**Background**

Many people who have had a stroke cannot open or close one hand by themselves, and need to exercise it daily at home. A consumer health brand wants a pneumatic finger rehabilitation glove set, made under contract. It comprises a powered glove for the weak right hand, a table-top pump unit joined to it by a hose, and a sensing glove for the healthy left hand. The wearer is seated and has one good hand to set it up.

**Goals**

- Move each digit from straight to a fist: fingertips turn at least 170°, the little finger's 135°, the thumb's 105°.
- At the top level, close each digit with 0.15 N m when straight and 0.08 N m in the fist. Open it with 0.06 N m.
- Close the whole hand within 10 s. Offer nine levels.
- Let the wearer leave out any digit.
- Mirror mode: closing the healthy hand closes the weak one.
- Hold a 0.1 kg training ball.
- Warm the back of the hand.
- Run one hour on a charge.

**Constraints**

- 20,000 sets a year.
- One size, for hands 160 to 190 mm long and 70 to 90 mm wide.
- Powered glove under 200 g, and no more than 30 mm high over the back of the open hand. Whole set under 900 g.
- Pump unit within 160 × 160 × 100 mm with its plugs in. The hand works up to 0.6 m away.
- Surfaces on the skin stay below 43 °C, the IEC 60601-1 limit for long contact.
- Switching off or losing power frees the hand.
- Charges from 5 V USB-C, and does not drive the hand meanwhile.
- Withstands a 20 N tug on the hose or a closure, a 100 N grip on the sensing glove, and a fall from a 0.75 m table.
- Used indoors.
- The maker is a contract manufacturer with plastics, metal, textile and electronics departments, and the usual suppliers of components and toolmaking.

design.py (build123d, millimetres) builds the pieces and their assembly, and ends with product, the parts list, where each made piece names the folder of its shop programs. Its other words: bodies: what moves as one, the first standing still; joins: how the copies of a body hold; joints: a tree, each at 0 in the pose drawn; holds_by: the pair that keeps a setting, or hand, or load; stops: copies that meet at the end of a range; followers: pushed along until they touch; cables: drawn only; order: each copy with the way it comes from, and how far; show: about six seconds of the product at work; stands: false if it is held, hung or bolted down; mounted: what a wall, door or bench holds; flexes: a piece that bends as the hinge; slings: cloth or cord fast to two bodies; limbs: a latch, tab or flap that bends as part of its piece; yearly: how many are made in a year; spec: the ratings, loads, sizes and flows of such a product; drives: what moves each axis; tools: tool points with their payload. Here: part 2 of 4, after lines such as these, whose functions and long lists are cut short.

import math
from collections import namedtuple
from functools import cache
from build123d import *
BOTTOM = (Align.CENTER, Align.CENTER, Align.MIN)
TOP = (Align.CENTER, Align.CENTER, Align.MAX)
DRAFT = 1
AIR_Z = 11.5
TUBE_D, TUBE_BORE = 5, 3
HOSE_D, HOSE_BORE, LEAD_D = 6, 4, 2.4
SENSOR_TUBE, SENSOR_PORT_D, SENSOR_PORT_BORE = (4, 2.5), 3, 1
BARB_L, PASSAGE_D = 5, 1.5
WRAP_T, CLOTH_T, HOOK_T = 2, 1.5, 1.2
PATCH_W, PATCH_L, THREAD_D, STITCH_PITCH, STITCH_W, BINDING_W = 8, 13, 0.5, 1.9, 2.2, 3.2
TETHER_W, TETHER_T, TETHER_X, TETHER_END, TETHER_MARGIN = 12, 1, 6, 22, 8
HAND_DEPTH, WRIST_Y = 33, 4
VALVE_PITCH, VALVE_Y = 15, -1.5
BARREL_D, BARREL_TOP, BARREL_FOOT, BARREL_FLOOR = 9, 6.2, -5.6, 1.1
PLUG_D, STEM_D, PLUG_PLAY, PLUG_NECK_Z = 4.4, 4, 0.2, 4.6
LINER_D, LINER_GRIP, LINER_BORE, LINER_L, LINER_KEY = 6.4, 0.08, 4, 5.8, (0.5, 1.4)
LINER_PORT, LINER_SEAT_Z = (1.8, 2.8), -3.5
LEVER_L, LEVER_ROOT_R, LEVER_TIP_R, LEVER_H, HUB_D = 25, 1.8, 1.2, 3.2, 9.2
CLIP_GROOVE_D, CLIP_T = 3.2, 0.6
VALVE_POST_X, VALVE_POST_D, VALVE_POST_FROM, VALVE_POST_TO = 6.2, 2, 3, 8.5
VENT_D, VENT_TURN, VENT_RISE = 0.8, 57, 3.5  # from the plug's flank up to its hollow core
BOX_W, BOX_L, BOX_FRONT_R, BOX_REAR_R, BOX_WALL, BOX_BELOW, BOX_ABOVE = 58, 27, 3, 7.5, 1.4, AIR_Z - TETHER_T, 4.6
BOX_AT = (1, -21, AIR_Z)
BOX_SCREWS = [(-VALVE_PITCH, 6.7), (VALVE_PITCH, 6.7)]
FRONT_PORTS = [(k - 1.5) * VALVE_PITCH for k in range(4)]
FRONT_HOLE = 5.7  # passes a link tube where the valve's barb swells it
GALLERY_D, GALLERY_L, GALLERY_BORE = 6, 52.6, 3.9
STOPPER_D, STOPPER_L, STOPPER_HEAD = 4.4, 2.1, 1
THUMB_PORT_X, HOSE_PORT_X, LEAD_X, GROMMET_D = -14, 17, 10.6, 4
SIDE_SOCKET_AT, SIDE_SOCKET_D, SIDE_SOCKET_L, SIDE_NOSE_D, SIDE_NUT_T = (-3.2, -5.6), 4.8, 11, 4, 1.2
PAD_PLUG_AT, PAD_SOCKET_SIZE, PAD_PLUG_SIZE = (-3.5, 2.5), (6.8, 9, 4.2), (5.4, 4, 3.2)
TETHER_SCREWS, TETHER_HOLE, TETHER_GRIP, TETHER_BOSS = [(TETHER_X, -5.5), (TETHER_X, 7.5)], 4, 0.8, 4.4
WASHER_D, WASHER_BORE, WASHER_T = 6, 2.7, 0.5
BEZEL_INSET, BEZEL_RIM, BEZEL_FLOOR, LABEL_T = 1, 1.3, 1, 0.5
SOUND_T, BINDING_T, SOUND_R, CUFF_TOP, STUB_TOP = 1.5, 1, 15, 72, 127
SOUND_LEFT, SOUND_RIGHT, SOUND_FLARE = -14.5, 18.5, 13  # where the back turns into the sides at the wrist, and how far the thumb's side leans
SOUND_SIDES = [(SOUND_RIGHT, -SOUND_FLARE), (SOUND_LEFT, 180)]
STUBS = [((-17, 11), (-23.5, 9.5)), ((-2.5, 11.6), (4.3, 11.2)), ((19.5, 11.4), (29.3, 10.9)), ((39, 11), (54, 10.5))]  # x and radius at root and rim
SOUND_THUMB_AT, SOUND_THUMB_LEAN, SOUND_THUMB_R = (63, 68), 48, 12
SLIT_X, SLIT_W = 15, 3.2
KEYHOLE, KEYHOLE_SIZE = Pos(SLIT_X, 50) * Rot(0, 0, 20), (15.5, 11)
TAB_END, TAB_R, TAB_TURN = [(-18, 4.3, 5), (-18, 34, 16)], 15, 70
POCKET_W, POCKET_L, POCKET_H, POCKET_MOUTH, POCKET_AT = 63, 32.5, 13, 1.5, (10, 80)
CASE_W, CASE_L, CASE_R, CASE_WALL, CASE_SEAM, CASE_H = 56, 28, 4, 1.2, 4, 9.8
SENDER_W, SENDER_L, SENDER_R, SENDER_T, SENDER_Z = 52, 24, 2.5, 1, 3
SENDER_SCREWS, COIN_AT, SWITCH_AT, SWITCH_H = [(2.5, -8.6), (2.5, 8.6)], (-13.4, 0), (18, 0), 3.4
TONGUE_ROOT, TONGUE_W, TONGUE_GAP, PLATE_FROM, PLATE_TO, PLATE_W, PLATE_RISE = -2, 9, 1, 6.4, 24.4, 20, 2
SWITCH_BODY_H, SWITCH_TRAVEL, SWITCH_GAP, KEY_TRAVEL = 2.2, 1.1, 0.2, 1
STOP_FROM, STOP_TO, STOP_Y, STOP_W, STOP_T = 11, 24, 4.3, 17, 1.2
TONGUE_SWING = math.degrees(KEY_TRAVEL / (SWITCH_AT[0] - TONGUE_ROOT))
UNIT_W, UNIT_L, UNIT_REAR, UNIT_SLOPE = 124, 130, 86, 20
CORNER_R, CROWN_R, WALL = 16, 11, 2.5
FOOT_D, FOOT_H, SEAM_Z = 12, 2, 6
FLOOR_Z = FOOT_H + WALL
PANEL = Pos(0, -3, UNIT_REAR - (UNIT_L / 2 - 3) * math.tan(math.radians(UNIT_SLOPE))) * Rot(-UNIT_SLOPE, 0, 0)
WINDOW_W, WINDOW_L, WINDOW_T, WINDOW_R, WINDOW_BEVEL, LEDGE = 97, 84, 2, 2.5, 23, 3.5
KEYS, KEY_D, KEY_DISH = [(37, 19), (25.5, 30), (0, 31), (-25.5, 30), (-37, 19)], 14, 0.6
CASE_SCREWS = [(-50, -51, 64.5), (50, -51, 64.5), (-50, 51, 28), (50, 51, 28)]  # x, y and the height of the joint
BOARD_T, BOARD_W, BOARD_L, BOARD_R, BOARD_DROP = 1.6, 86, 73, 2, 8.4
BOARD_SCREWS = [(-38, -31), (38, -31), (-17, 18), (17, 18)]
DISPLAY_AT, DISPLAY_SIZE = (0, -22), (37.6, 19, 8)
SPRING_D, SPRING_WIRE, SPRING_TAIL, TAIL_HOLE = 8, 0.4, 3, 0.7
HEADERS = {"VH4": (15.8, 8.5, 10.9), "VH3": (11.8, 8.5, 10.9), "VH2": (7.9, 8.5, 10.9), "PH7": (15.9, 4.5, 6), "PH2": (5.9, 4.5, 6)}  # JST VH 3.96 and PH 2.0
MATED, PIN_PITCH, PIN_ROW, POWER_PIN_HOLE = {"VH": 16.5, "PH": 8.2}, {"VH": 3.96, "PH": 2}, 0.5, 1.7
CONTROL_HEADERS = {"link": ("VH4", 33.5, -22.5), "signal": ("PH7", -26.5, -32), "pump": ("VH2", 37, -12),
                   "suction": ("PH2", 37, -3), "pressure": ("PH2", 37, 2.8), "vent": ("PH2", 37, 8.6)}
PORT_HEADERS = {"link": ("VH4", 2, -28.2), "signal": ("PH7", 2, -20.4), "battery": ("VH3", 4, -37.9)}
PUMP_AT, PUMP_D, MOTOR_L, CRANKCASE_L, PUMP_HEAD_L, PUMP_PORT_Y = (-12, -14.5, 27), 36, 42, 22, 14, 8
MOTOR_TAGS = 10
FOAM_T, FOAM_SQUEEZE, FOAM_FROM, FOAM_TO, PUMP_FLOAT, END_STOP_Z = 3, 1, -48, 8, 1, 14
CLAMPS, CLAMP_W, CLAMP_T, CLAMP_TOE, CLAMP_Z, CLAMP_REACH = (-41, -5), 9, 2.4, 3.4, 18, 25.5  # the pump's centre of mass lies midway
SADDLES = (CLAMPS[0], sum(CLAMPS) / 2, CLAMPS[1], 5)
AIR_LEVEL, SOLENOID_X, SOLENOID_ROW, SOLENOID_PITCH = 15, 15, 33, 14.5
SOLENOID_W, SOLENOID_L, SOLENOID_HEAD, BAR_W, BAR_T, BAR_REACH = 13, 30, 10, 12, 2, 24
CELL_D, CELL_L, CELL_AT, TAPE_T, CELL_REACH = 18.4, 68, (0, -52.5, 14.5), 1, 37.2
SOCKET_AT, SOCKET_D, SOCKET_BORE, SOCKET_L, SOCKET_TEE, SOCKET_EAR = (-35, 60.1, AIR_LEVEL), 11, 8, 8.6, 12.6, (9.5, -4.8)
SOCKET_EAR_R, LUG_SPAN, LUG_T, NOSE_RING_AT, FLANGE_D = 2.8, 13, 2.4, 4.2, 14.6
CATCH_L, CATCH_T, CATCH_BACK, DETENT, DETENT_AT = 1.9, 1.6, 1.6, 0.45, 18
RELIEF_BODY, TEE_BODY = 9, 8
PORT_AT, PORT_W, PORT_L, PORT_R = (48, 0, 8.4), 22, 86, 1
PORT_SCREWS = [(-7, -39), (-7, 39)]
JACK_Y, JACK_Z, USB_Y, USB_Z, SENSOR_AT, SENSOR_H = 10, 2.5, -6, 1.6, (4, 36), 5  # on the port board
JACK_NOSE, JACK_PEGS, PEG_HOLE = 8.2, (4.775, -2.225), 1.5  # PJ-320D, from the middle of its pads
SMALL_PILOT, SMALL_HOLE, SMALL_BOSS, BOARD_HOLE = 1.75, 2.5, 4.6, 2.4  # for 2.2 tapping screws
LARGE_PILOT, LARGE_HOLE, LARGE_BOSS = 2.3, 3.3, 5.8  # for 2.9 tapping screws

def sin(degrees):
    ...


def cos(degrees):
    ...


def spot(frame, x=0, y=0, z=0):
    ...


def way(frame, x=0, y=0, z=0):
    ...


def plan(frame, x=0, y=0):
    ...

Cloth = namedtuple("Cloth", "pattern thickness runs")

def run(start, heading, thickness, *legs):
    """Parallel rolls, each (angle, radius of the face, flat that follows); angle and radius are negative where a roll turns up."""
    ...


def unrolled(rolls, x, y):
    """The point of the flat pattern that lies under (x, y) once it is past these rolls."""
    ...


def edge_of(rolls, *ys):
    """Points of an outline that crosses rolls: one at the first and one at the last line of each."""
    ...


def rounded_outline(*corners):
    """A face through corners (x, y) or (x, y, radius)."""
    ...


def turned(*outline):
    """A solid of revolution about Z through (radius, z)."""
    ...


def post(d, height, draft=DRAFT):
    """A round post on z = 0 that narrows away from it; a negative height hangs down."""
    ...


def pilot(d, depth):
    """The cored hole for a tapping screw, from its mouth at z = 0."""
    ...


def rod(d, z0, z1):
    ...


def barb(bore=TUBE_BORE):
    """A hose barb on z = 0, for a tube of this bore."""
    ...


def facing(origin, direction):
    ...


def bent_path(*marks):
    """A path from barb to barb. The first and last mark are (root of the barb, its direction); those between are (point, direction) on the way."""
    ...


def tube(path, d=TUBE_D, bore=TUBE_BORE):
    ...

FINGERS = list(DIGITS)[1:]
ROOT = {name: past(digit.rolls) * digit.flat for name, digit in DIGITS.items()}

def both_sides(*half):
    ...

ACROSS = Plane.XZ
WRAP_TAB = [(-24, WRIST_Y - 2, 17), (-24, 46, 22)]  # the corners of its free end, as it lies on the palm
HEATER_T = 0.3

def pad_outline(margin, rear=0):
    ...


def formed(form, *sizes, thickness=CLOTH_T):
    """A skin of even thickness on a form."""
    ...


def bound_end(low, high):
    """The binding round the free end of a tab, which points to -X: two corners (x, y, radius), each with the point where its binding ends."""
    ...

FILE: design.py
def cut_wrap_binding():
    return bound_end((*WRAP_TAB[0], (0, WRIST_Y - 0.4)), (*WRAP_TAB[1], (0, 46.8)))


def cut_tether():
    """Webbing that is box-stitched to the wrap and screwed under the manifold, and takes a pull on the hose past the air lines"""
    rear = BOX_AT[1] + TETHER_SCREWS[0][1] - TETHER_MARGIN
    with BuildSketch() as pattern:
        with Locations((0, (rear + TETHER_END) / 2)):
            RectangleRounded(TETHER_W, TETHER_END - rear, 2)
        with Locations(*[(0, BOX_AT[1] + y) for _, y in TETHER_SCREWS]):
            Circle(TETHER_HOLE / 2, mode=Mode.SUBTRACT)
    return Cloth(pattern.sketch, TETHER_T, [])


def make_washer():
    return turned((WASHER_BORE / 2, 0), (WASHER_D / 2, 0), (WASHER_D / 2, WASHER_T), (WASHER_BORE / 2, WASHER_T))


def make_heating_pad():
    """A self-adhesive film heater that goes inside the wrap once all sewing is done"""
    with BuildPart() as part:
        extrude(pad_outline(0), HEATER_T, dir=(0, 0, -1))
    return part.part


# ---------------------------------------------------------------- valves and manifold

@cache
def make_valve_body():
    """A plug cock's barrel with two barbs, and a post that stops the lever's wings; its liner stands on a shoulder, with its keys in two grooves"""
    floor, hole, step, r = BARREL_FOOT + BARREL_FLOOR, (STEM_D + PLUG_PLAY) / 2, (PLUG_D + PLUG_PLAY) / 2, LINER_D / 2
    with BuildPart() as part:
        with Locations((0, 0, BARREL_FOOT)):
            Cylinder(BARREL_D / 2, BARREL_TOP - BARREL_FOOT, align=BOTTOM)
        with BuildSketch(Plane.XY.offset(VALVE_POST_FROM)):
            Rectangle(VALVE_POST_X, VALVE_POST_D, align=(Align.MIN, Align.CENTER))
        extrude(amount=BARREL_TOP - VALVE_POST_FROM)
        with Locations((VALVE_POST_X, 0, VALVE_POST_FROM)):
            Cylinder(VALVE_POST_D / 2, VALVE_POST_TO - VALVE_POST_FROM, align=BOTTOM)
        with Locations(*[facing((0, side * BARREL_D / 2, 0), (0, side, 0)) for side in (-1, 1)]):
            add(barb())
        add(turned((0, BARREL_FOOT), (hole, BARREL_FOOT), (hole, floor), (step, floor + 0.6), (step, LINER_SEAT_Z), (r, LINER_SEAT_Z),
                   (r, BARREL_TOP - 0.5), (r + 0.3, BARREL_TOP), (0, BARREL_TOP)), mode=Mode.SUBTRACT)
        with Locations((0, 0, LINER_SEAT_Z)):
            Box(LINER_D + 2 * LINER_KEY[0], LINER_KEY[1], BARREL_TOP - BARREL_FOOT, align=BOTTOM, mode=Mode.SUBTRACT)
        Cylinder(PASSAGE_D / 2, BARREL_D + 2 * BARB_L, rotation=(90, 0, 0), mode=Mode.SUBTRACT)
    return part.part


def liner_ports(reach=BARREL_D):
    with BuildPart() as part:
        with BuildSketch(ACROSS.offset((LINER_D + LINER_GRIP) / 2)):
            SlotOverall(*LINER_PORT[::-1], rotation=90)
        extrude(amount=-reach)
    return part.part


def make_valve_liner():
    """Greased rubber that the plug squeezes by a fifth: it seals port from port and both from the room, and keeps the lever where it is set.
    It grows up into free room under the plug's neck, which lifts its slotted ports level with the passage; it goes in either way up"""
    r, end = LINER_BORE / 2, LINER_L / 2
    with BuildPart() as part:
        Cylinder((LINER_D + LINER_GRIP) / 2, LINER_L)
        Box(LINER_D + 2 * LINER_KEY[0] - 0.1, LINER_KEY[1] - 0.1, LINER_L)
        add(turned((0, -end), (r + 0.3, -end), (r, 0.5 - end), (r, end - 0.5), (r + 0.3, end), (0, end)), mode=Mode.SUBTRACT)
        add(liner_ports(), mode=Mode.SUBTRACT)
    return part.part


@cache
def make_valve_lever():
    """The plug and its two-winged lever; the port lies along the wings. Turned shut either way, it opens the digit to the room through a vent
    and the hollow core. A dot marks the wing that points to the digit."""
    r, neck, stem, under, clip = PLUG_D / 2, (LINER_D - PLUG_PLAY) / 2, STEM_D / 2, BARREL_TOP + 0.15, BARREL_FOOT - 0.1
    floor, top = BARREL_FOOT + BARREL_FLOOR, under + LEVER_H
    with BuildPart() as part:
        add(turned((0, clip - 1.8), (stem - 0.3, clip - 1.8), (stem, clip - 1.3), (stem, clip - CLIP_T - 0.05),
                   (CLIP_GROOVE_D / 2, clip - CLIP_T - 0.05), (CLIP_GROOVE_D / 2, clip), (stem, clip),
                   (stem, floor + 0.1), (r, floor + 0.9), (r, PLUG_NECK_Z - 0.5), (neck, PLUG_NECK_Z + 0.2),
                   (neck, under), (HUB_D / 2, under), (HUB_D / 2, top), (0, top)))
        with BuildSketch(Plane.XY.offset(under)):
            with GridLocations(0, LEVER_L - 2 * LEVER_TIP_R, 1, 2):
                Circle(LEVER_TIP_R)
            Circle(LEVER_ROOT_R)
            make_hull()
        extrude(amount=LEVER_H)
        add(turned((0, top), (2.6, top), (2.3, under + 1), (1.6, under + 0.6), (1.5, PLUG_NECK_Z + 0.8), (0.9, PLUG_NECK_Z),
                   (0.8, PASSAGE_D + 0.5), (0, PASSAGE_D + 0.5)), mode=Mode.SUBTRACT)
        Cylinder(PASSAGE_D / 2, HUB_D, rotation=(90, 0, 0), mode=Mode.SUBTRACT)
        for side in (-1, 1):
            with Locations(facing((0, 0, VENT_RISE), (side * r * sin(VENT_TURN), r * cos(VENT_TURN), -VENT_RISE))):
                Cylinder(VENT_D / 2, math.hypot(r, VENT_RISE) + 0.9, align=BOTTOM, mode=Mode.SUBTRACT)
        with Locations((0, LEVER_L / 2 - 3, top)):
            Cylinder(0.6, 0.4, align=TOP, mode=Mode.SUBTRACT)
    return part.part


def o_ring(bore, cord):
    with BuildPart() as part:
        Torus((bore + cord) / 2, cord / 2)
    return part.part


def make_e_clip():
    with BuildPart() as part:
        with BuildSketch():
            Circle(3.5)
            Circle(CLIP_GROOVE_D / 2, mode=Mode.SUBTRACT)
            Polygon((-1.3, 0), (-1.5, -4), (1.5, -4), (1.3, 0), align=None, mode=Mode.SUBTRACT)
        extrude(amount=CLIP_T)
    return part.part


BOX = Pos(*BOX_AT)
GALLERY_Y = 0.5
THUMB_VALVE = Pos(-33.5, -19, -5.5) * Rot(0, 0, 4) * Rot(0, -100, 0)  # beside the wrist, with its lever outward
VALVES = {"thumb": THUMB_VALVE, **{name: Pos(BOX_AT[0] + x, VALVE_Y, AIR_Z) for name, x in zip(FINGERS, FRONT_PORTS)}}
GALLERY_ENDS = [facing((side * GALLERY_L / 2, GALLERY_Y, 0), (side, 0, 0)) for side in (-1, 1)]


def gallery_bore():
    """From the mouth at one end, on z = 0, to the middle."""
    r = GALLERY_BORE / 2
    return turned((0, 0), (r + 0.2, 0), (r, -0.4), (r, -STOPPER_L), (r - 0.35, -GALLERY_L / 2), (0, -GALLERY_L / 2))


def make_gallery_stopper():
    """Shuts an end of the gallery; squeezed, it grows to 2.7 and stays short of the outer port. The manifold's wall stands behind its head"""
    r = STOPPER_D / 2
    return turned((0, -STOPPER_L), (r - 0.5, -STOPPER_L), (r, 0.6 - STOPPER_L), (r, 0), (GALLERY_D / 2, 0),
                  (GALLERY_D / 2, STOPPER_HEAD), (0, STOPPER_HEAD))


def make_distributor():
    """One gallery that feeds five branches from the hose"""
    ports = [(x, 1, TUBE_BORE) for x in FRONT_PORTS] + [(THUMB_PORT_X, -1, TUBE_BORE), (HOSE_PORT_X, -1, HOSE_BORE)]
    with BuildPart() as part:
        with Locations((0, GALLERY_Y)):
            Cylinder(GALLERY_D / 2, GALLERY_L, rotation=(0, 90, 0))
        for x, side, bore in ports:
            with Locations(facing((x, GALLERY_Y + side * GALLERY_D / 2, 0), (0, side, 0))):
                add(barb(bore))
            with Locations(facing((x, GALLERY_Y, 0), (0, side, 0))):
                Cylinder((bore - TUBE_BORE + PASSAGE_D) / 2, GALLERY_D + BARB_L, align=BOTTOM, mode=Mode.SUBTRACT)
        with Locations(*GALLERY_ENDS):
            add(gallery_bore(), mode=Mode.SUBTRACT)
    return part.part


def box_outline(inset):
    """The manifold's plan, with small corners in front and large ones behind."""
    x, y = BOX_W / 2 - inset, BOX_L / 2 - inset
    return both_sides((x, -y, BOX_REAR_R - inset), (x, y, max(BOX_FRONT_R - inset, 0.8)))


def box_form(height, inset=0):
    """Half of the manifold's box, from its joint at z = 0."""
    with BuildPart() as part:
        with BuildSketch():
            add(box_outline(inset))
        extrude(amount=height - math.copysign(inset, height), taper=BOX_DRAFT)
        fillet(part.edges().group_by(Axis.Z)[-1 if height > 0 else 0], 0.4 if inset else 0.8 if height > 0 else 1.8)
    return part.part


@cache
def box_openings(reach=3):
    """Half of each lies in the base and half in the lid, which close round the tubes and trap the grommets of the two leads."""
    holes = [(x, 1, FRONT_HOLE) for x in FRONT_PORTS] + [(THUMB_PORT_X, -1, TUBE_D), (HOSE_PORT_X, -1, HOSE_D), (LEAD_X, -1, GROMMET_D), (0, 1, GROMMET_D)]
    with BuildPart() as part:
        for x, side, d in holes:
            with Locations(facing((x, side * BOX_L / 2, 0), (0, side, 0))):
                add(rod(d, -3, reach))
    return part.part


BOX_JOINT = 3.6  # how far the lid's bosses reach into the base
BOX_RIBS = (-9, 9)
BOX_DRAFT = 1.5
SIDE_SOCKET = facing((BOX_W / 2 + SIDE_SOCKET_AT[1] * sin(BOX_DRAFT), *SIDE_SOCKET_AT), (cos(BOX_DRAFT), 0, -sin(BOX_DRAFT)))


def make_manifold_base():
    floor = BOX_WALL - BOX_BELOW
    with BuildPart() as part:
        add(box_form(-BOX_BELOW))
        add(box_form(-BOX_BELOW, BOX_WALL), mode=Mode.SUBTRACT)
        with Locations(*[(x, y, floor) for x, y in BOX_SCREWS]):
            add(post(7.4, -floor - BOX_JOINT + 0.8))
        with Locations(*[(x, y, -BOX_JOINT) for x, y in BOX_SCREWS]):
            Cylinder(SMALL_BOSS / 2 + 0.1, 1, align=BOTTOM, mode=Mode.SUBTRACT)
            Cylinder(SMALL_HOLE / 2, 4, align=TOP, mode=Mode.SUBTRACT)
        with Locations(*[(x, y, -BOX_BELOW) for x, y in BOX_SCREWS]):
            add(post(4.8, BOX_BELOW - BOX_JOINT - BOX_WALL), mode=Mode.SUBTRACT)
        with BuildSketch(Plane.XY.offset(floor)):
            with Locations(*[(x, GALLERY_Y) for x in BOX_RIBS]):
                Rectangle(1.1, GALLERY_D)
        extrude(amount=-floor - 2, taper=0.6)
        with Locations((0, GALLERY_Y)):
            Cylinder(GALLERY_D / 2 + 0.05, 24, rotation=(0, 90, 0), mode=Mode.SUBTRACT)
        add(box_openings(), mode=Mode.SUBTRACT)
        with Locations(*[(x, y, floor) for x, y in TETHER_SCREWS]):
            add(post(SMALL_BOSS + 0.2, TETHER_BOSS))
        with Locations(*[(x, y, -BOX_BELOW) for x, y in TETHER_SCREWS]):  # these spigots take the tether's pull, and the washers seat on them
            add(post(TETHER_HOLE - 0.1, -TETHER_GRIP))
        with Locations(*[(x, y, -BOX_BELOW - TETHER_GRIP) for x, y in TETHER_SCREWS]):
            add(pilot(SMALL_PILOT, TETHER_GRIP + BOX_WALL + TETHER_BOSS), mode=Mode.SUBTRACT)
        with Locations(facing((BOX_W / 2, *SIDE_SOCKET_AT), (1, 0, 0))):
            Cylinder(SIDE_NOSE_D / 2 + 0.15, 4, mode=Mode.SUBTRACT)
    return part.part


def make_manifold_lid():
    with BuildPart() as part:
        add(box_form(BOX_ABOVE))
        add(box_form(BOX_ABOVE, BOX_WALL), mode=Mode.SUBTRACT)
        with Locations(*[(x, y, BOX_ABOVE - BOX_WALL) for x, y in BOX_SCREWS]):
            add(post(SMALL_BOSS + 0.1, BOX_WALL - BOX_ABOVE - BOX_JOINT, 0.6))
        with Locations(*[(x, y, -BOX_JOINT) for x, y in BOX_SCREWS]):
            add(pilot(SMALL_PILOT, BOX_ABOVE - BOX_WALL + BOX_JOINT), mode=Mode.SUBTRACT)
        add(box_openings(), mode=Mode.SUBTRACT)
    return part.part


def make_label_bezel():
    with BuildPart() as part:
        with BuildSketch():
            add(box_outline(BEZEL_INSET))
        extrude(amount=BEZEL_FLOOR + LABEL_T, taper=3)
        with BuildSketch(Plane.XY.offset(BEZEL_FLOOR)):
            add(box_outline(BEZEL_INSET + BEZEL_RIM))
        extrude(amount=LABEL_T, mode=Mode.SUBTRACT)
    return part.part


def cut_label_plate():
    return Cloth(box_outline(BEZEL_INSET + BEZEL_RIM + 0.15), LABEL_T, [])


def make_side_socket():
    """A panel socket for the 2.5 mm jack plug of a wired sensing glove, 12 deep."""
    r, nose, mouth = SIDE_SOCKET_D / 2, SIDE_NOSE_D / 2, SIDE_NUT_T + 0.2
    return turned((0, -BOX_WALL - SIDE_SOCKET_L), (r, -BOX_WALL - SIDE_SOCKET_L), (r, -BOX_WALL), (nose, -BOX_WALL),
                  (nose, mouth), (1.3, mouth), (1.3, mouth - 12), (0, mouth - 12))


def make_side_nut():
    return turned((SIDE_NOSE_D / 2, 0), (3, 0), (3, SIDE_NUT_T - 0.3), (2.7, SIDE_NUT_T), (SIDE_NOSE_D / 2, SIDE_NUT_T))


def make_lead_grommet():
    """Moulded on the lead; its inner flange takes a pull on the lead to the manifold's wall"""
    r, bore, inside = GROMMET_D / 2, LEAD_D / 2, -BOX_WALL - 0.15
    return turned((bore, inside - 1.6), (r + 0.9, inside - 1.6), (r + 0.9, inside), (r, inside),
                  (r, 0.05), (r + 0.4, 0.05), (r + 0.2, 0.9), (bore, 0.9))


def make_pad_socket():
    """Crimped on three cores of the glove lead, and stuck to the manifold's floor; its mouth lies at y = 0"""
    (width, length, height), (plug_w, plug_l, plug_h) = PAD_SOCKET_SIZE, PAD_PLUG_SIZE
    with BuildPart() as part:
        Box(width, length, height, align=(Align.CENTER, Align.MAX, Align.MIN))
        with Locations((0, 0, height / 2)):
            Box(plug_w - 0.04, plug_l, plug_h - 0.04, align=(Align.CENTER, Align.MAX, Align.CENTER), mode=Mode.SUBTRACT)
        with Locations((0, 0, height / 2)):
            Box(1.6, plug_l, height, align=(Align.CENTER, Align.MAX, Align.MIN), mode=Mode.SUBTRACT)
    return part.part


def make_pad_plug():
    """Its rib runs in the socket's slot, so that it goes in one way only"""
    (width, length, height), middle = PAD_PLUG_SIZE, PAD_SOCKET_SIZE[2] / 2
    with BuildPart() as part:
        with Locations((0, -length, middle)):
            Box(width, length + 1, height, align=(Align.CENTER, Align.MIN, Align.CENTER))
            Box(1.4, length + 1, middle, align=(Align.CENTER, Align.MIN, Align.MIN))
    return part.part


def tapping_screw(d, length):
    head, height = 1.9 * d, 0.83 * d
    with BuildPart() as part:
        add(turned((0, -length), (0.1 * d, -length), (d / 2, 0.8 * d - length), (d / 2, 0), (head / 2, 0),
                   (head / 2, 0.58 * height), (0.33 * head, height), (0, height)))
        with Locations((0, 0, height)), PolarLocations(0, 2, angular_range=180):
            Box(0.5 * head, 0.12 * head, 0.55 * height, align=TOP, mode=Mode.SUBTRACT)
    return part.part


def port(frame, side, y=BARREL_D / 2, z=0):
    return spot(frame, 0, side * y, z), way(frame, 0, side)


def box_port(x, side):
    return spot(BOX, x, GALLERY_Y + side * GALLERY_D / 2), (0, side, 0)


LINK_L = VALVE_Y - BOX_AT[1] - GALLERY_Y - GALLERY_D / 2 - BARREL_D / 2


def make_link_tube():
    return tube(Wire([Edge.make_line((0, 0, 0), (0, -LINK_L, 0))]))


def make_branch_tube(name):
    return tube(bent_path(port(VALVES[name], 1), port(ROOT[name], -1, 0, AIR_Z)))


def make_thumb_loop():
    start, down = box_port(THUMB_PORT_X, -1)
    return tube(bent_path((start, down), ((start.X, -48, AIR_Z), down), ((-23, -61, 3), (-1, 0, -0.87)),
                          ((-32.6, -47, -5.5), (-0.03, 1, 0)), port(THUMB_VALVE, -1)))


# ---------------------------------------------------------------- sensing glove

def sound_runs(extra=0, thickness=SOUND_T, turn=180):
    return [run((x, 0), heading, thickness, (turn, SOUND_R + extra, 0)) for x, heading in SOUND_SIDES]


def sound_x(y):
    """Where the back turns into the thumb's side."""
    return SOUND_RIGHT + y * sin(SOUND_FLARE) / cos(SOUND_FLARE)


def level(roll, y):
    """A smooth edge round a half roll of the thumb's side that keeps the height y."""
    return [plan(roll.frame, roll.width * k / 12, (y + (SOUND_R - SOUND_T / 2) * sin(15 * k) * sin(SOUND_FLARE)) / cos(SOUND_FLARE))
            for k in range(13)]


def slit():
    """From the wrist up to the keyhole."""
    return Pos(SLIT_X, 0) * Rectangle(SLIT_W, 2 * KEYHOLE.position.Y, mode=Mode.PRIVATE)


def cut_sensing_cuff():
    """Back and palm up to the thumb, with its seam on the palm, the thumb's notch, the keyhole and the slit that the tab closes."""
    right, left = runs = sound_runs()
    low, high = level(right[0], 0), level(right[0], CUFF_TOP)
    with BuildSketch() as pattern:
        with BuildLine():
            Spline(*low)
            Line(low[-1], high[-1])
            Spline(*high[9:])
            Polyline(high[9], *[plan(right[0].frame, right[0].width / 2 + x, 46) for x in (5, -5)], high[3])
            Spline(*high[:4])
            Polyline(high[0], unrolled(left, sound_x(CUFF_TOP) - 0.3, CUFF_TOP), unrolled(left, sound_x(0) - 0.3, 0), low[0])
        make_face()
        with Locations(KEYHOLE):
            Ellipse(*KEYHOLE_SIZE, mode=Mode.SUBTRACT)
        add(slit(), mode=Mode.SUBTRACT)
    return Cloth(pattern.sketch, SOUND_T, runs)


def cut_cuff_binding(width=4):
    """One strip from edge to edge of the slit, seen from the palm."""
    right, left = sound_runs(BINDING_T, BINDING_T)
    low, high = level(right[0], 0), level(right[0], width)
    with BuildSketch() as pattern:
        with BuildLine():
            for edge in (low, high):
                Spline(*edge)
            for (start, end), rolls, side in (((low[-1], high[-1]), right, 1), ((low[0], high[0]), left, -1)):
                Polyline(start, *[unrolled(rolls, SLIT_X + side * SLIT_W / 2, y) for y in (0, width)], end)
        make_face()
        mirror(about=Plane.YZ, mode=Mode.REPLACE)
    return Cloth(pattern.sketch, BINDING_T, [run((-x, 0), 180 - heading, BINDING_T, (180, SOUND_R + BINDING_T, 0)) for x, heading in SOUND_SIDES])


def cut_keyhole_binding():
    """Open at the slit."""
    with BuildSketch() as pattern:
        Ellipse(*(r + BINDING_W for r in KEYHOLE_SIZE))
        Ellipse(*KEYHOLE_SIZE, mode=Mode.SUBTRACT)
        add(KEYHOLE.inverse() * slit(), mode=Mode.SUBTRACT)
    return Cloth(pattern.sketch, BINDING_T, [])

def cut_wrist_tab():
    """Sewn along its rolled root only; its free end lies across the slit on a hook patch."""
    rolls = sound_runs(TAB_R - SOUND_R, WRAP_T, TAB_TURN)[0]
    return Cloth(rounded_outline(TAB_END[0], *edge_of(rolls, 4.6, 7.2), *edge_of(rolls, 36.5, 36)[::-1], TAB_END[1]), WRAP_T, [rolls])


def cut_tab_binding():
    return bound_end((*TAB_END[0], (SOUND_RIGHT, 4.5)), (*TAB_END[1], (SOUND_RIGHT, 35.3)))


def cut_sensing_thumb():
    """A spout that opens upward; its root is sewn round the notch in the side of the cuff."""
    rolls = run(SOUND_THUMB_AT, -SOUND_THUMB_LEAN, SOUND_T, (180, SOUND_THUMB_R, 0))
    frame, r, w = rolls[0].frame, SOUND_THUMB_R - SOUND_T / 2, rolls[0].width
    side = (Pos(SOUND_RIGHT, 0) * Rot(0, 0, -SOUND_FLARE)).inverse() * frame
    root = [(w * k / 12, (math.sqrt((SOUND_R - SOUND_T / 2) ** 2 - (r * cos(15 * k)) ** 2) - spot(side, r * sin(15 * k)).X) / way(side, 0, 1).X)
            for k in range(13)]
    crotch = plan(frame.inverse(), sound_x(CUFF_TOP) + math.sqrt(SOUND_R ** 2 - r ** 2) / cos(SOUND_FLARE), CUFF_TOP)
    with BuildSketch() as pattern:
        with BuildLine():
            Spline(*[plan(frame, *p) for p in root])
            Polyline(*[plan(frame, *p) for p in (root[0], crotch, (0, 0), (w, 0), (w - crotch[0], crotch[1]), root[-1])])
        make_face()
    return Cloth(pattern.sketch, SOUND_T, [rolls])


def knuckle_form(inset=0):
    """Knuckles and four finger stubs, from the seam at z = 0."""
    over, left, right = 1 if inset else 0, SOUND_LEFT - SOUND_R, lambda y: sound_x(y) + SOUND_R / cos(SOUND_FLARE)
    # y, how far the sides draw in, half thickness
    rows = [(CUFF_TOP - over, 0, SOUND_R), (84, 0.2, SOUND_R), (96, 0.8, 14.2), (106 - inset * 0.4, 2.5, 11), (110.7 - inset * 0.8, 7, 6.4)]

    def section(y, x0, x1, r):
        with BuildLine() as arch:
            FilletPolyline((x0, y, -over - 0.5), (x0, y, r), (x1, y, r), (x1, y, -over - 0.5), radius=r)
            Line((x0, y, -over - 0.5), (x1, y, -over - 0.5))
        return Face(arch.wire())

    with BuildPart() as part:
        loft([section(y, left + draw + inset, right(y) - draw - inset, r - inset) for y, draw, r in rows])
        for ends in STUBS:
            loft([Face(Wire.make_circle(r - inset, Plane((x, y, 0), x_dir=(0, 0, -1), z_dir=(0, 1, 0))))
                  for (x, r), y in zip(ends, (CUFF_TOP + 2 + inset, STUB_TOP + over))])
        if not inset:
            split(bisect_by=Plane.XY)
    return part.part


@cache
def make_sensing_back():
    return formed(knuckle_form, thickness=SOUND_T)


def make_sensing_palm():
    with BuildPart() as part:
        add(mirror(make_sensing_back(), Plane.YZ, mode=Mode.PRIVATE))
    return part.part


def pocket_form(inset=0):
    with BuildPart() as part:
        with BuildSketch():
            Rectangle(POCKET_W - 2 * inset, POCKET_L - 2 * inset)
        extrude(amount=POCKET_H - inset)
        fillet(part.edges().filter_by(lambda e: e.center().Z > 1), 4 - inset)
    return part.part


def make_palm_pocket():
    """Its mouth at +X is smaller than the sender, and stretches over it."""
    with BuildPart() as part:
        add(pocket_form())
        add(pocket_form(BINDING_T), mode=Mode.SUBTRACT)
        split(bisect_by=Plane.YZ.offset(POCKET_W / 2 - POCKET_MOUTH), keep=Keep.BOTTOM)
    return part.part


def case_form(height, inset=0):
    """Half of the sender's case, from its joint at z = 0."""
    with BuildPart() as part:
        with BuildSketch():
            RectangleRounded(CASE_W - 2 * inset, CASE_L - 2 * inset, CASE_R - inset)
        extrude(amount=height - math.copysign(inset, height), taper=2)
        fillet(part.edges().group_by(Axis.Z)[-1 if height > 0 else 0], 1.6 - inset)
    return part.part


def stop_ribs():
    """Round the switch: the ribs that the palm key lands on, and those that bear the board under them."""
    with BuildSketch() as ribs:
        with Locations((STOP_TO, -STOP_Y), (STOP_TO, STOP_Y)):
            Rectangle(STOP_TO - STOP_FROM, STOP_T, align=(Align.MAX, Align.CENTER))
        with Locations((STOP_TO, 0)):
            Rectangle(STOP_T, STOP_W, align=(Align.MAX, Align.CENTER))
    return ribs.sketch


def make_sender_base():
    floor, board = CASE_WALL - CASE_SEAM, SENDER_Z - CASE_SEAM
    with BuildPart() as part:
        add(case_form(-CASE_SEAM))
        add(case_form(-CASE_SEAM, CASE_WALL), mode=Mode.SUBTRACT)
        with Locations(*[(x, y, floor) for x, y in (SWITCH_AT, (COIN_AT[0] - 8, 0))]):
            add(post(2, board - floor, 5))
        extrude(Pos(0, 0, floor) * stop_ribs(), board - floor, dir=(0, 0, 1), taper=0.6)
        with Locations(*[(x, y, floor) for x, y in SENDER_SCREWS]):
            add(post(6.4, board - floor, 5))
        with Locations(*[(x, y, -CASE_SEAM) for x, y in SENDER_SCREWS]):
            add(post(4.6, SENDER_Z - 1), mode=Mode.SUBTRACT)
            Cylinder(SMALL_HOLE / 2, CASE_SEAM, align=BOTTOM, mode=Mode.SUBTRACT)
    return part.part


def palm_key(margin=0):
    """A wide plate on a narrow neck that bends."""
    with BuildSketch() as key:
        with Locations(((PLATE_FROM + PLATE_TO) / 2, 0)):
            RectangleRounded(PLATE_TO - PLATE_FROM + 2 * margin, PLATE_W + 2 * margin, 2 + margin)
        with Locations((TONGUE_ROOT, 0)):
            Rectangle(PLATE_FROM - TONGUE_ROOT + 1, TONGUE_W + 2 * margin, align=(Align.MIN, Align.CENTER))
    return key.sketch


def make_sender_lid():
    """Its raised plate gives under the closing fingers, wherever they land on it, and presses the switch 0.3 past its make. Its ribs then
    land flat on the board, 0.3 before the switch bottoms, and a grip of 100 N goes through 40 mm2 of them into the base."""
    top = CASE_H - CASE_SEAM
    hinge = Pos(TONGUE_ROOT, 0, top - CASE_WALL / 2)
    with BuildPart() as stop:
        extrude(Pos(0, 0, top + PLATE_RISE - CASE_WALL) * stop_ribs(), top + PLATE_RISE - CASE_WALL, dir=(0, 0, -1), taper=0.6)
        split(bisect_by=Plane(hinge * Rot(0, -TONGUE_SWING, 0) * hinge.inverse()))
    with BuildPart() as part:
        add(case_form(top))
        add(case_form(top, CASE_WALL), mode=Mode.SUBTRACT)
        with BuildSketch(Plane.XY.offset(top)):
            add(palm_key(TONGUE_GAP))
            add(palm_key(), mode=Mode.SUBTRACT)
        extrude(amount=-CASE_WALL, mode=Mode.SUBTRACT)
        for inset, mode in ((0, Mode.ADD), (CASE_WALL, Mode.SUBTRACT)):
            with BuildSketch(Plane.XY.offset(top - inset)):
                with Locations(((PLATE_FROM + PLATE_TO) / 2, 0)):
                    RectangleRounded(PLATE_TO - PLATE_FROM - 2 * inset, PLATE_W - 2 * inset, 2 - inset)
            extrude(amount=PLATE_RISE, taper=8, mode=mode)
        with Locations((*SWITCH_AT, top + PLATE_RISE - CASE_WALL)):
            add(post(2.2, SWITCH_H + SWITCH_GAP + CASE_WALL - top - PLATE_RISE, 3))
        add(stop.part)
        with Locations(*[(x, y, top - CASE_WALL) for x, y in SENDER_SCREWS]):
            add(post(SMALL_BOSS, CASE_WALL - top))
        with Locations(*SENDER_SCREWS):
            add(pilot(SMALL_PILOT, top - CASE_WALL + 0.45), mode=Mode.SUBTRACT)
    return part.part


def bare_board(width, length, thickness, radius, screws):
    with BuildPart() as part:
        with BuildSketch():
            RectangleRounded(width, length, radius)
            with Locations(*screws):
                Circle(BOARD_HOLE / 2, mode=Mode.SUBTRACT)
        extrude(amount=thickness)
    return part.part


def make_sender_board():
    return bare_board(SENDER_W, SENDER_L, SENDER_T, SENDER_R, SENDER_SCREWS)


def make_tact_switch():
    with BuildPart() as part:
        Box(6, 6, SWITCH_BODY_H, align=BOTTOM)
        add(rod(3.5, 1.5 - SWITCH_TRAVEL, SWITCH_BODY_H), mode=Mode.SUBTRACT)
    return part.part


def make_switch_button():
    return rod(3.4, 1.5, SWITCH_H)


# ---------------------------------------------------------------- pump unit

PORT = Pos(*PORT_AT)
PORT_TOP = PORT * Pos(0, 0, BOARD_T)
JACK = facing(spot(PORT_TOP, PORT_W / 2, JACK_Y, JACK_Z), (1, 0, 0))
USB = Plane(spot(PORT_TOP, PORT_W / 2, USB_Y, USB_Z), x_dir=(0, 1, 0), z_dir=(1, 0, 0)).location
WINDOW = PANEL * Pos(0, 0, -WINDOW_T)
CONTROL = WINDOW * Pos(0, 0, -BOARD_DROP - BOARD_T)
SOCKET = Pos(*SOCKET_AT)
PUMP = Pos(*PUMP_AT)
CRADLE_R = PUMP_D / 2 + FOAM_T - FOAM_SQUEEZE
CLAMP_SCREWS = [(x, PUMP_AT[1] + side * CLAMP_REACH) for x in CLAMPS for side in (-1, 1)]
CELL_TOP = CELL_AT[2] + CELL_D / 2
CELL_SCREWS = [(CELL_AT[0] + side * CELL_REACH, CELL_AT[1]) for side in (-1, 1)]
SOLENOIDS = {name: Pos(SOLENOID_X, SOLENOID_ROW + k * SOLENOID_PITCH, AIR_LEVEL) * Rot(0, 0, turn)
             for name, k, turn in (("pressure", 0, 0), ("suction", -1, 0), ("vent", 1, 180))}
SOLENOID_TOP = AIR_LEVEL + SOLENOID_W / 2
BAR_SCREWS = [(SOLENOID_X, SOLENOID_ROW + side * BAR_REACH) for side in (-1, 1)]
SENSOR = PORT_TOP * Pos(*SENSOR_AT)
PANEL_T = WINDOW_T + 1.8


@cache
def unit_form(inset=0):
    with BuildPart() as part:
        with BuildSketch(Plane.XY.offset(SEAM_Z)):
            RectangleRounded(UNIT_W - 2 * inset, UNIT_L - 2 * inset, CORNER_R - inset)
        extrude(amount=UNIT_REAR, taper=DRAFT)
        split(bisect_by=Plane(PANEL).offset(-inset), keep=Keep.BOTTOM)
        fillet(part.faces().sort_by(Axis(PANEL))[-1].edges(), CROWN_R - inset)
    return part.part


def bevelled(margin, depth, top=0):
    """The window's outline, grown by a margin and sunk; its high edge is bevelled so that the housing's mould draws upright."""
    side, high = depth * sin(3), depth * sin(WINDOW_BEVEL) / cos(WINDOW_BEVEL)
    width, length, radius = WINDOW_W + 2 * margin, WINDOW_L + 2 * margin, max(WINDOW_R + margin, 1.8)
    with BuildPart() as part:
        with BuildSketch(Plane.XY.offset(top)):
            RectangleRounded(width, length, radius)
        with BuildSketch(Plane.XY.offset(top - depth)):
            with Locations((0, (high - side) / 2)):
                RectangleRounded(width - 2 * side, length - side - high, radius)
        loft(ruled=True)
    return part.part


@cache
def side_openings(reach=6):
    """Lead and charging socket in the side wall; in the front wall the keyhole that the hose plug's lugs pass and turn behind."""
    with BuildPart() as side:
        with BuildSketch(Plane(JACK)):
            Circle(3.3)
        with BuildSketch(Plane(USB)):
            RectangleRounded(12.6, 6.8, 2.6)  # takes a USB-C plug's overmould
        extrude(amount=reach)
    with BuildPart() as front:
        with BuildSketch(Plane(SOCKET_AT, x_dir=(1, 0, 0), z_dir=(0, 1, 0)).offset(1)):
            Circle(SOCKET_BORE / 2 + 0.2)
            Rectangle(LUG_SPAN + 0.5, LUG_T + 0.5)
        extrude(amount=reach)
    return side.part, front.part


def make_housing():
    with BuildPart() as part:
        add(unit_form())
        add(unit_form(WALL), mode=Mode.SUBTRACT)
        with Locations(PANEL):
            add(bevelled(1.6, PANEL_T - 1, -1))
            add(bevelled(0.25, WINDOW_T), mode=Mode.SUBTRACT)
            add(bevelled(-LEDGE + 0.6, PANEL_T, -1), mode=Mode.SUBTRACT)
        with Locations(PANEL * Pos(0, WINDOW_L / 2)):
            Box(4, 1.4, WINDOW_T, align=TOP, mode=Mode.SUBTRACT)  # room for the window's gate mark
        for x, y, z in CASE_SCREWS:
            with Locations((x, y, z)):
                add(post(LARGE_BOSS, 14.8, -DRAFT))
                add(pilot(LARGE_PILOT, 13), mode=Mode.SUBTRACT)
        add(unit_form(), mode=Mode.INTERSECT)
        add(side_openings(), mode=Mode.SUBTRACT)
    return part.part


def rib(x, y, size_x, size_y, top):
    with BuildPart() as part:
        with BuildSketch(Plane.XY.offset(FLOOR_Z - 0.2)):
            with Locations((x, y)):
                Rectangle(size_x, size_y)
        extrude(amount=top - FLOOR_Z + 0.2, taper=0.6)
    return part.part


def cradle(x, y, z, size_x, size_y, top, radius, axis):
    """A rib with a round bed for what lies at (x, y, z) along this axis."""
    with BuildPart() as part:
        add(rib(x, y, size_x, size_y, top))
        with Locations(facing((x, y, z), axis)):
            Cylinder(radius, 10, mode=Mode.SUBTRACT)
    return part.part


VENTS = [(x, 36) for x in range(-54, -23, 5)]


def make_base():
    """A tray that carries pump, valves, battery and sockets."""
    lip = WALL + 0.2
    bosses = [*[(x, y, CELL_TOP) for x, y in CELL_SCREWS], *[(x, y, SOLENOID_TOP) for x, y in BAR_SCREWS],
              (*plan(SOCKET, *SOCKET_EAR), SOCKET_AT[2] - 1), *[(*plan(PORT, x, y), PORT_AT[2]) for x, y in PORT_SCREWS]]
    with BuildPart() as part:
        with BuildSketch(Plane.XY.offset(SEAM_Z)):
            RectangleRounded(UNIT_W, UNIT_L, CORNER_R)
        extrude(amount=FOOT_H - SEAM_Z, taper=2)
        fillet(part.edges().group_by(Axis.Z)[0], 3)
        with BuildSketch(Plane.XY.offset(SEAM_Z)):
            RectangleRounded(UNIT_W - 2 * lip, UNIT_L - 2 * lip, CORNER_R - lip)
        extrude(amount=1.8, taper=5)
        with BuildSketch(Plane.XY.offset(FLOOR_Z)):
            RectangleRounded(UNIT_W - 2 * lip - 3, UNIT_L - 2 * lip - 3, CORNER_R - lip - 1.5)
        extrude(amount=5, taper=-2, mode=Mode.SUBTRACT)
        for x in SADDLES:
            add(cradle(x, *PUMP_AT[1:], 1.6, PUMP_D, 15, CRADLE_R, (1, 0, 0)))
        for y in (-5, 0, 5):  # end stops, which the pump meets only in a fall
            add(rib(PUMP_AT[0] - MOTOR_L - PUMP_FLOAT - 2, PUMP_AT[1] + y, 4, 1.6, END_STOP_Z))
            add(rib(PUMP_AT[0] + CRANKCASE_L + PUMP_HEAD_L + PUMP_FLOAT + 3, PUMP_AT[1] + y, 6, 1.6, END_STOP_Z))
        for x in (-22, 22):
            add(cradle(CELL_AT[0] + x, *CELL_AT[1:], 1.5, 15, 11, CELL_D / 2 + 0.1, (1, 0, 0)))
        for x, y in CELL_SCREWS:  # these bosses are the cell's end stops, and a rib backs each
            add(rib(x + math.copysign(4.8, x), y, 6, 1.6, CELL_TOP - 5))
        add(cradle(SOCKET_AT[0], SOCKET_AT[1] + SOCKET_EAR[1], SOCKET_AT[2], 16, 1.5, SOCKET_AT[2] - 1.5, SOCKET_D / 2 + 0.05, (0, 1, 0)))
        for side in (-1, 1):
            add(rib(SOLENOID_X + side * 10, SOLENOID_ROW, 1.5, 2 * SOLENOID_PITCH + SOLENOID_W + 3.2, AIR_LEVEL - SOLENOID_W / 2 + 2))
            for place in SOLENOIDS.values():
                add(rib(*plan(place, side * (SOLENOID_L / 2 + 0.9)), 1.5, 8, AIR_LEVEL - SOLENOID_W / 2 + 2))
        with Locations(*SOLENOIDS.values()):
            Box(SOLENOID_L, SOLENOID_W + 0.3, SOLENOID_W, mode=Mode.SUBTRACT)
        for y in (USB_Y, JACK_Y + 6.5, (PORT_HEADERS["link"][2] + PORT_HEADERS["battery"][2]) / 2):
            add(rib(*plan(PORT, 5, y), 5, 1.5, PORT_AT[2]))
        with Locations(*[(x, y, CLAMP_Z) for x, y in CLAMP_SCREWS]):
            add(post(LARGE_BOSS, FLOOR_Z - 0.2 - CLAMP_Z, -DRAFT))
            add(pilot(LARGE_PILOT, FLOOR_Z - CLAMP_Z), mode=Mode.SUBTRACT)
        for x, y, z in bosses:
            with Locations((x, y, z)):
                add(post(SMALL_BOSS, FLOOR_Z - 0.2 - z, -DRAFT))
                add(pilot(SMALL_PILOT, -min(z - FLOOR_Z + 1.5, 10)), mode=Mode.SUBTRACT)
        for x, y, z in CASE_SCREWS:
            with Locations((x, y, FLOOR_Z - 0.2)):
                add(post(11.6, z + 1.2 - FLOOR_Z))
            with Locations((x, y, FOOT_H)):
                add(post(8, z - WALL - FOOT_H), mode=Mode.SUBTRACT)
            with Locations((x, y, z)):
                add(turned((0, -WALL), (LARGE_HOLE / 2, -WALL), (LARGE_HOLE / 2, 0), (LARGE_BOSS / 2 + 0.15, 0), (LARGE_BOSS / 2 + 0.45, 1), (0, 1)),
                    mode=Mode.SUBTRACT)
        with BuildSketch(Plane.XY.offset(FOOT_H)):
            with Locations(*VENTS):
                SlotOverall(12, 1.8, rotation=90)
        extrude(amount=WALL, mode=Mode.SUBTRACT)
    return part.part


def make_window():
    """Dark glazing with a dish for each touch key; the control board hangs on its bosses"""
    with BuildPart() as part:
        add(bevelled(0, WINDOW_T, WINDOW_T))
        with Locations(*[(x, y, WINDOW_T) for x, y in KEYS]):
            add(turned((0, 0), (KEY_D / 2, 0), (KEY_D / 2 - 1.4, -KEY_DISH), (0, -KEY_DISH)), mode=Mode.SUBTRACT)
        with Locations(*BOARD_SCREWS):
            add(post(SMALL_BOSS + 0.2, -BOARD_DROP))
        with Locations(*[(x, y, -BOARD_DROP) for x, y in BOARD_SCREWS]):
            add(pilot(SMALL_PILOT, BOARD_DROP), mode=Mode.SUBTRACT)
    return part.part


def make_foot():
    return turned((0, 0), (FOOT_D / 2, 0), (FOOT_D / 2 - 0.95, -FOOT_H), (0, -FOOT_H))


SPRING_TAIL_Y = (SPRING_WIRE - SPRING_D) / 2


def power_pins(headers):
    return [(x + (k - (int(kind[2]) - 1) / 2) * PIN_PITCH["VH"], y + PIN_ROW)
            for kind, x, y in headers.values() if kind.startswith("VH") for k in range(int(kind[2]))]


def make_control_board():
    with BuildPart() as part:
        add(bare_board(BOARD_W, BOARD_L, BOARD_T, BOARD_R, BOARD_SCREWS))
        with Locations(*power_pins(CONTROL_HEADERS)):
            Hole(POWER_PIN_HOLE / 2)
        with Locations(*[(x, y + SPRING_TAIL_Y) for x, y in KEYS]):
            Hole(TAIL_HOLE / 2)
    return part.part


def make_port_board():
    with BuildPart() as part:
        add(bare_board(PORT_W, PORT_L, BOARD_T, PORT_R, PORT_SCREWS))
        with Locations(*power_pins(PORT_HEADERS)):
            Hole(POWER_PIN_HOLE / 2)
        with Locations(*[(PORT_W / 2 - JACK_NOSE + x, JACK_Y) for x in JACK_PEGS]):
            Hole(PEG_HOLE / 2)
    return part.part


def make_display():
    with BuildPart() as part:
        Box(*DISPLAY_SIZE, align=BOTTOM)
        with BuildSketch(Plane.XY.offset(DISPLAY_SIZE[2])):
            with GridLocations(12.7, 0, 3, 1):
                with GridLocations(0, 6.4, 1, 3):
                    Rectangle(5, 1.2)
                with GridLocations(6.8, 6.4, 2, 2):
                    Rectangle(1.2, 5)
        extrude(amount=-0.2, mode=Mode.SUBTRACT)
    return part.part


def make_touch_spring():
    """11 long when free, and pressed by the window; its tail is soldered through the board."""
    r = SPRING_D / 2
    with BuildPart() as part:
        add(turned((r - SPRING_WIRE, 0), (r, 0), (r, BOARD_DROP), (r - SPRING_WIRE, BOARD_DROP)))
        with Locations((0, SPRING_TAIL_Y)):
            add(rod(SPRING_WIRE - 0.02, -SPRING_TAIL, SPRING_WIRE))
    return part.part


def make_pressure_sensor():
    """The XGZP6859D's port is 3 across, and takes a tube of 2.5 bore."""
    with BuildPart() as part:
        Box(7, 7, SENSOR_H - 1, align=BOTTOM)
        with Locations((0, 0, SENSOR_H)):
            add(rod(SENSOR_PORT_D, -1, BARB_L))
            chamfer(part.edges().sort_by(Axis.Z)[-1], 0.3)
            add(rod(SENSOR_PORT_BORE, -2, BARB_L), mode=Mode.SUBTRACT)
    return part.part


def header(kind):
    width, depth, height = HEADERS[kind]
    with BuildPart() as part:
        Box(width, depth, height, align=BOTTOM)
        with Locations((0, 0, 1.6)):
            Box(width - 1.4, depth - 1.4, height, align=BOTTOM, mode=Mode.SUBTRACT)
        with Locations((0, depth / 2, 2.6)):
            Box(2, 2, height, align=BOTTOM, mode=Mode.SUBTRACT)
    return part.part


def wire_plug(kind):
    """Stands on the header's floor; its rib runs in the header's slot, so that it goes in one way only."""
    width, depth, height = HEADERS[kind]
    with BuildPart() as part:
        with Locations((0, 0, 1.6)):
            Box(width - 1.36, depth - 1.36, MATED[kind[:2]] - 1.6, align=BOTTOM)
        with Locations((0, depth / 2 - 0.5, 3)):
            Box(1.8, 1, MATED[kind[:2]] - 3, align=BOTTOM)
    return part.part


def make_usb_socket():
    with BuildPart() as part:
        with BuildSketch():
            RectangleRounded(8.94, 2 * USB_Z, 1.2)
        extrude(amount=-6.8)
        with BuildSketch():
            RectangleRounded(8.34, 2.56, 1)
            Rectangle(6.7, 0.7, mode=Mode.SUBTRACT)
        extrude(amount=-6.2, mode=Mode.SUBTRACT)
    return part.part


def make_jack_socket():
    with BuildPart() as part:
        with Locations((0, 0, -2.1)):
            Box(2 * JACK_Z, 5.8, 11.8, align=TOP)
        Cylinder(JACK_Z - 0.1, 2.1, align=TOP)
        Cylinder(1.75, 13.4, align=TOP, mode=Mode.SUBTRACT)
    return part.part


PLUG_OUT, PLUG_BOOT = 17, 12


def make_lead_plug():
    """An angled 3.5 mm plug, moulded on the lead."""
    ribs = [p for z in (7, 9.4, 11.8) for p in ((4, z), (5, z + 0.3), (5, z + 1.3), (4, z + 1.6))]
    with BuildPart() as part:
        add(turned((0, -13), (1.2, -13), (1.75, -12), (1.75, 0), (3, 0), (3, 4), (4, 4.5), *ribs,
                   (3.6, PLUG_OUT + 1.5), (2, PLUG_OUT + 3.5), (0, PLUG_OUT + 3.5)))
        with Locations(facing((0, 0, PLUG_OUT), way(JACK.inverse(), 0, 1))):
            add(post(5.4, PLUG_BOOT, 4))
    return part.part


ALONG_X = Rot(0, 90, 0)


def make_pump_motor():
    with BuildPart() as part:
        with Locations(ALONG_X):
            add(turned((0, -MOTOR_L - 2), (4, -MOTOR_L - 2), (4, -MOTOR_L), (PUMP_D / 2 - 1, -MOTOR_L), (PUMP_D / 2, 1 - MOTOR_L),
                       (PUMP_D / 2, 0), (1.17, 0), (1.17, -MOTOR_L + 2), (0, -MOTOR_L + 2)))
        with Locations((-MOTOR_L, -MOTOR_TAGS, 0), (-MOTOR_L, MOTOR_TAGS, 0)):
            Box(6, 0.6, 2.4)
    return part.part


def make_pump_eccentric():
    """The motor's shaft with the eccentric that works the diaphragm."""
    with BuildPart() as part:
        with Locations(ALONG_X):
            add(turned((0, -MOTOR_L + 2.1), (1.15, -MOTOR_L + 2.1), (1.15, 0.1), (4, 0.1), (4, 6), (0, 6)))
            with Locations((2, 0, 6)):
                Cylinder(5, 4, align=BOTTOM)
    return part.part


def make_pump_head():
    """Crankcase and valve head, with the inlet and the outlet side by side."""
    end = CRANKCASE_L + PUMP_HEAD_L
    with BuildPart() as part:
        with Locations(ALONG_X):
            add(turned((12, 0), (PUMP_D / 2, 0), (PUMP_D / 2, CRANKCASE_L), (PUMP_D / 2 + 1, CRANKCASE_L), (PUMP_D / 2 + 1, end - 1),
                       (PUMP_D / 2, end), (0, end), (0, CRANKCASE_L - 2), (12, CRANKCASE_L - 2)))
        with Locations(*[facing((end, side * PUMP_PORT_Y, 0), (1, 0, 0)) for side in (-1, 1)]):
            add(barb())
            Cylinder(PASSAGE_D / 2 + 0.1, 2 * BARB_L + 1, mode=Mode.SUBTRACT)
        with Locations(facing((end - 6, 0, 0), (1, 0, 0))):
            Cylinder(11, 3, mode=Mode.SUBTRACT)
    return part.part


def cut_foam_sleeve():
    rolls = run((0, 0), 90, FOAM_T, (350, PUMP_D / 2 + FOAM_T, 0))
    length = FOAM_TO - FOAM_FROM
    return Cloth(rounded_outline((0, 0), (length, 0), (length, rolls[0].width), (0, rolls[0].width)), FOAM_T, [rolls])


@cache
def make_pump_clamp():
    """A bow over the pump's foam sleeve, standing on z = 0."""
    rise, outer, toe = PUMP_AT[2] - CLAMP_Z, CRADLE_R + CLAMP_T, CLAMP_REACH + LARGE_BOSS / 2
    with BuildPart() as part:
        with BuildSketch(Plane.YZ) as bow:
            with BuildLine():
                for side in (-1, 1):
                    Polyline(*[(side * y, z) for y, z in ((CRADLE_R, rise), (CRADLE_R, 0), (toe, 0), (toe, CLAMP_TOE),
                                                          (outer, CLAMP_TOE), (outer, rise))])
                for r in (CRADLE_R, outer):
                    ThreePointArc((-r, rise), (0, rise + r), (r, rise))
            make_face()
            fillet([bow.vertices().sort_by_distance((side * outer, CLAMP_TOE, 0))[0] for side in (-1, 1)], 0.3)
        extrude(amount=CLAMP_W / 2, both=True, taper=0.6)
        with Locations((0, -CLAMP_REACH), (0, CLAMP_REACH)):
            Cylinder(LARGE_HOLE / 2, 2 * CLAMP_TOE + 1, mode=Mode.SUBTRACT)
    return part.part


def holding_bar(reach):
    """A flat bar along Y on z = 0, with a screw hole at each end."""
    with BuildPart() as part:
        with BuildSketch():
            RectangleRounded(BAR_W, 2 * reach + 6, 2)
            with GridLocations(0, 2 * reach, 1, 2):
                Circle(SMALL_HOLE / 2, mode=Mode.SUBTRACT)
        extrude(amount=BAR_T)
    return part.part


def make_cell_clamp():
    """Holds the cell down on its tape between two rails."""
    with BuildPart() as part:
        add(holding_bar(CELL_REACH))
        with BuildSketch():
            with GridLocations(BAR_W - 1.6, 0, 2, 1):
                Rectangle(1.6, CELL_L - 2)
        extrude(amount=-2.6, taper=1)
        with Locations((0, 0, -CELL_D / 2)):
            Cylinder(CELL_D / 2, CELL_L, rotation=(90, 0, 0), mode=Mode.SUBTRACT)
    return part.part


def make_solenoid_head():
    """The valve's head as it stands under current: the common port at its end is open to the port on its top."""
    middle = (SOLENOID_L - SOLENOID_HEAD) / 2
    with BuildPart() as part:
        with Locations((middle, 0)):
            Box(SOLENOID_HEAD, SOLENOID_W, SOLENOID_W)
        for origin, direction, depth in (((SOLENOID_L / 2, 0, 0), (1, 0, 0), SOLENOID_HEAD / 2),
                                         ((middle, 0, SOLENOID_W / 2), (0, 0, 1), SOLENOID_W / 2)):
            with Locations(facing(origin, direction)):
                add(barb())
                with Locations((0, 0, -depth - 1.2)):
                    Cylinder(PASSAGE_D / 2 + 0.1, depth + BARB_L + 2, align=BOTTOM, mode=Mode.SUBTRACT)
    return part.part


def make_solenoid_coil():
    """Frame and coil; the port at its end is open to the common port at rest."""
    length = SOLENOID_L - SOLENOID_HEAD
    with BuildPart() as part:
        with Locations((-SOLENOID_HEAD / 2, 0)):
            Box(length, SOLENOID_W, SOLENOID_W)
            Box(length - 2.4, SOLENOID_W, SOLENOID_W - 2, mode=Mode.SUBTRACT)
            Cylinder(SOLENOID_W / 2 - 1.3, length, rotation=(0, 90, 0))
        with Locations(facing((-SOLENOID_L / 2, 0, 0), (-1, 0, 0))):
            add(barb())
            Cylinder(PASSAGE_D / 2, 2 * BARB_L + 1, mode=Mode.SUBTRACT)
    return part.part


def make_valve_bar():
    """Holds the three solenoid valves down between their ribs."""
    return holding_bar(BAR_REACH)


def make_tee():
    with BuildPart() as part:
        Cylinder(TUBE_D / 2, TEE_BODY, rotation=(0, 90, 0))
        Cylinder(TUBE_D / 2 - 0.2, TEE_BODY / 2, align=BOTTOM)
        with Locations(*[facing(Vector(side) * TEE_BODY / 2, side) for side in ((-1, 0, 0), (1, 0, 0), (0, 0, 1))]):
            add(barb())
            add(rod(PASSAGE_D + 0.2, -TEE_BODY / 2, BARB_L), mode=Mode.SUBTRACT)
    return part.part


def make_silencer():
    return turned((TUBE_BORE / 2 + 0.36, 0.3), (2.8, 0.3), (2.8, BARB_L), (4, BARB_L), (4, 13), (0, 13), (0, 12), (TUBE_BORE / 2 + 0.36, 12))


def make_relief_valve():
    """Always open to the glove; two sprung poppets in its cap lift at +150 and at -60 kPa."""
    with BuildPart() as part:
        add(turned((0, -3.5), (RELIEF_BODY / 2, -3.5), (RELIEF_BODY / 2, 10), (5.5, 10), (5.5, 16), (1, 16), (1, 14), (0, 14)))
        with Locations(*[facing((0, side * RELIEF_BODY / 2, 0), (0, side, 0)) for side in (-1, 1)]):
            add(barb())
        Cylinder(PASSAGE_D / 2 + 0.1, RELIEF_BODY + 2 * BARB_L, rotation=(90, 0, 0), mode=Mode.SUBTRACT)
    return part.part


def make_battery():
    with BuildPart() as part:
        Cylinder(CELL_D / 2, CELL_L, rotation=(0, 90, 0))
        chamfer(part.edges().filter_by(GeomType.CIRCLE), 0.5)
    return part.part


def cut_battery_tape():
    with BuildSketch() as pattern:
        RectangleRounded(38, 10, 1)
    return Cloth(pattern.sketch, TAPE_T, [])


INWARD = facing((0, 0, 0), (0, -1, 0))
SOCKET_NECK = SOCKET_TEE + 2.6


@cache
def socket_bore():
    r = SOCKET_BORE / 2
    return turned((0, 0), (r + 0.6, 0), (r + 0.05, 1.2), (r, SOCKET_L), (1.5, SOCKET_L), (1.4, SOCKET_TEE + 1.4), (0, SOCKET_TEE + 1.4))


def socket_catch():
    """Before the mouth, with Y up: a stop that ends the plug's quarter turn at both ends, and a sprung finger that clicks in behind the upright lug."""
    inner, face = LUG_SPAN / 2 + 0.2, LUG_T / 2 + 0.05
    with BuildSketch() as finger:
        Circle(inner + CATCH_T)
        Circle(inner, mode=Mode.SUBTRACT)
        Polygon((0, 0), (LUG_SPAN, 0), (LUG_SPAN, LUG_SPAN), (LUG_SPAN * math.tan(math.radians(DETENT_AT)), LUG_SPAN), align=None, mode=Mode.INTERSECT)
        with PolarLocations(LUG_SPAN / 2 - DETENT + 1, 1, 90 - DETENT_AT):
            Circle(1)
    with BuildSketch() as stop:
        Circle(inner + 0.6)
        Circle(SOCKET_BORE / 2 + 0.7, mode=Mode.SUBTRACT)
        with Locations((-face, face)):
            Rectangle(LUG_SPAN, LUG_SPAN, align=(Align.MAX, Align.MIN), mode=Mode.INTERSECT)
    return finger.sketch, stop.sketch
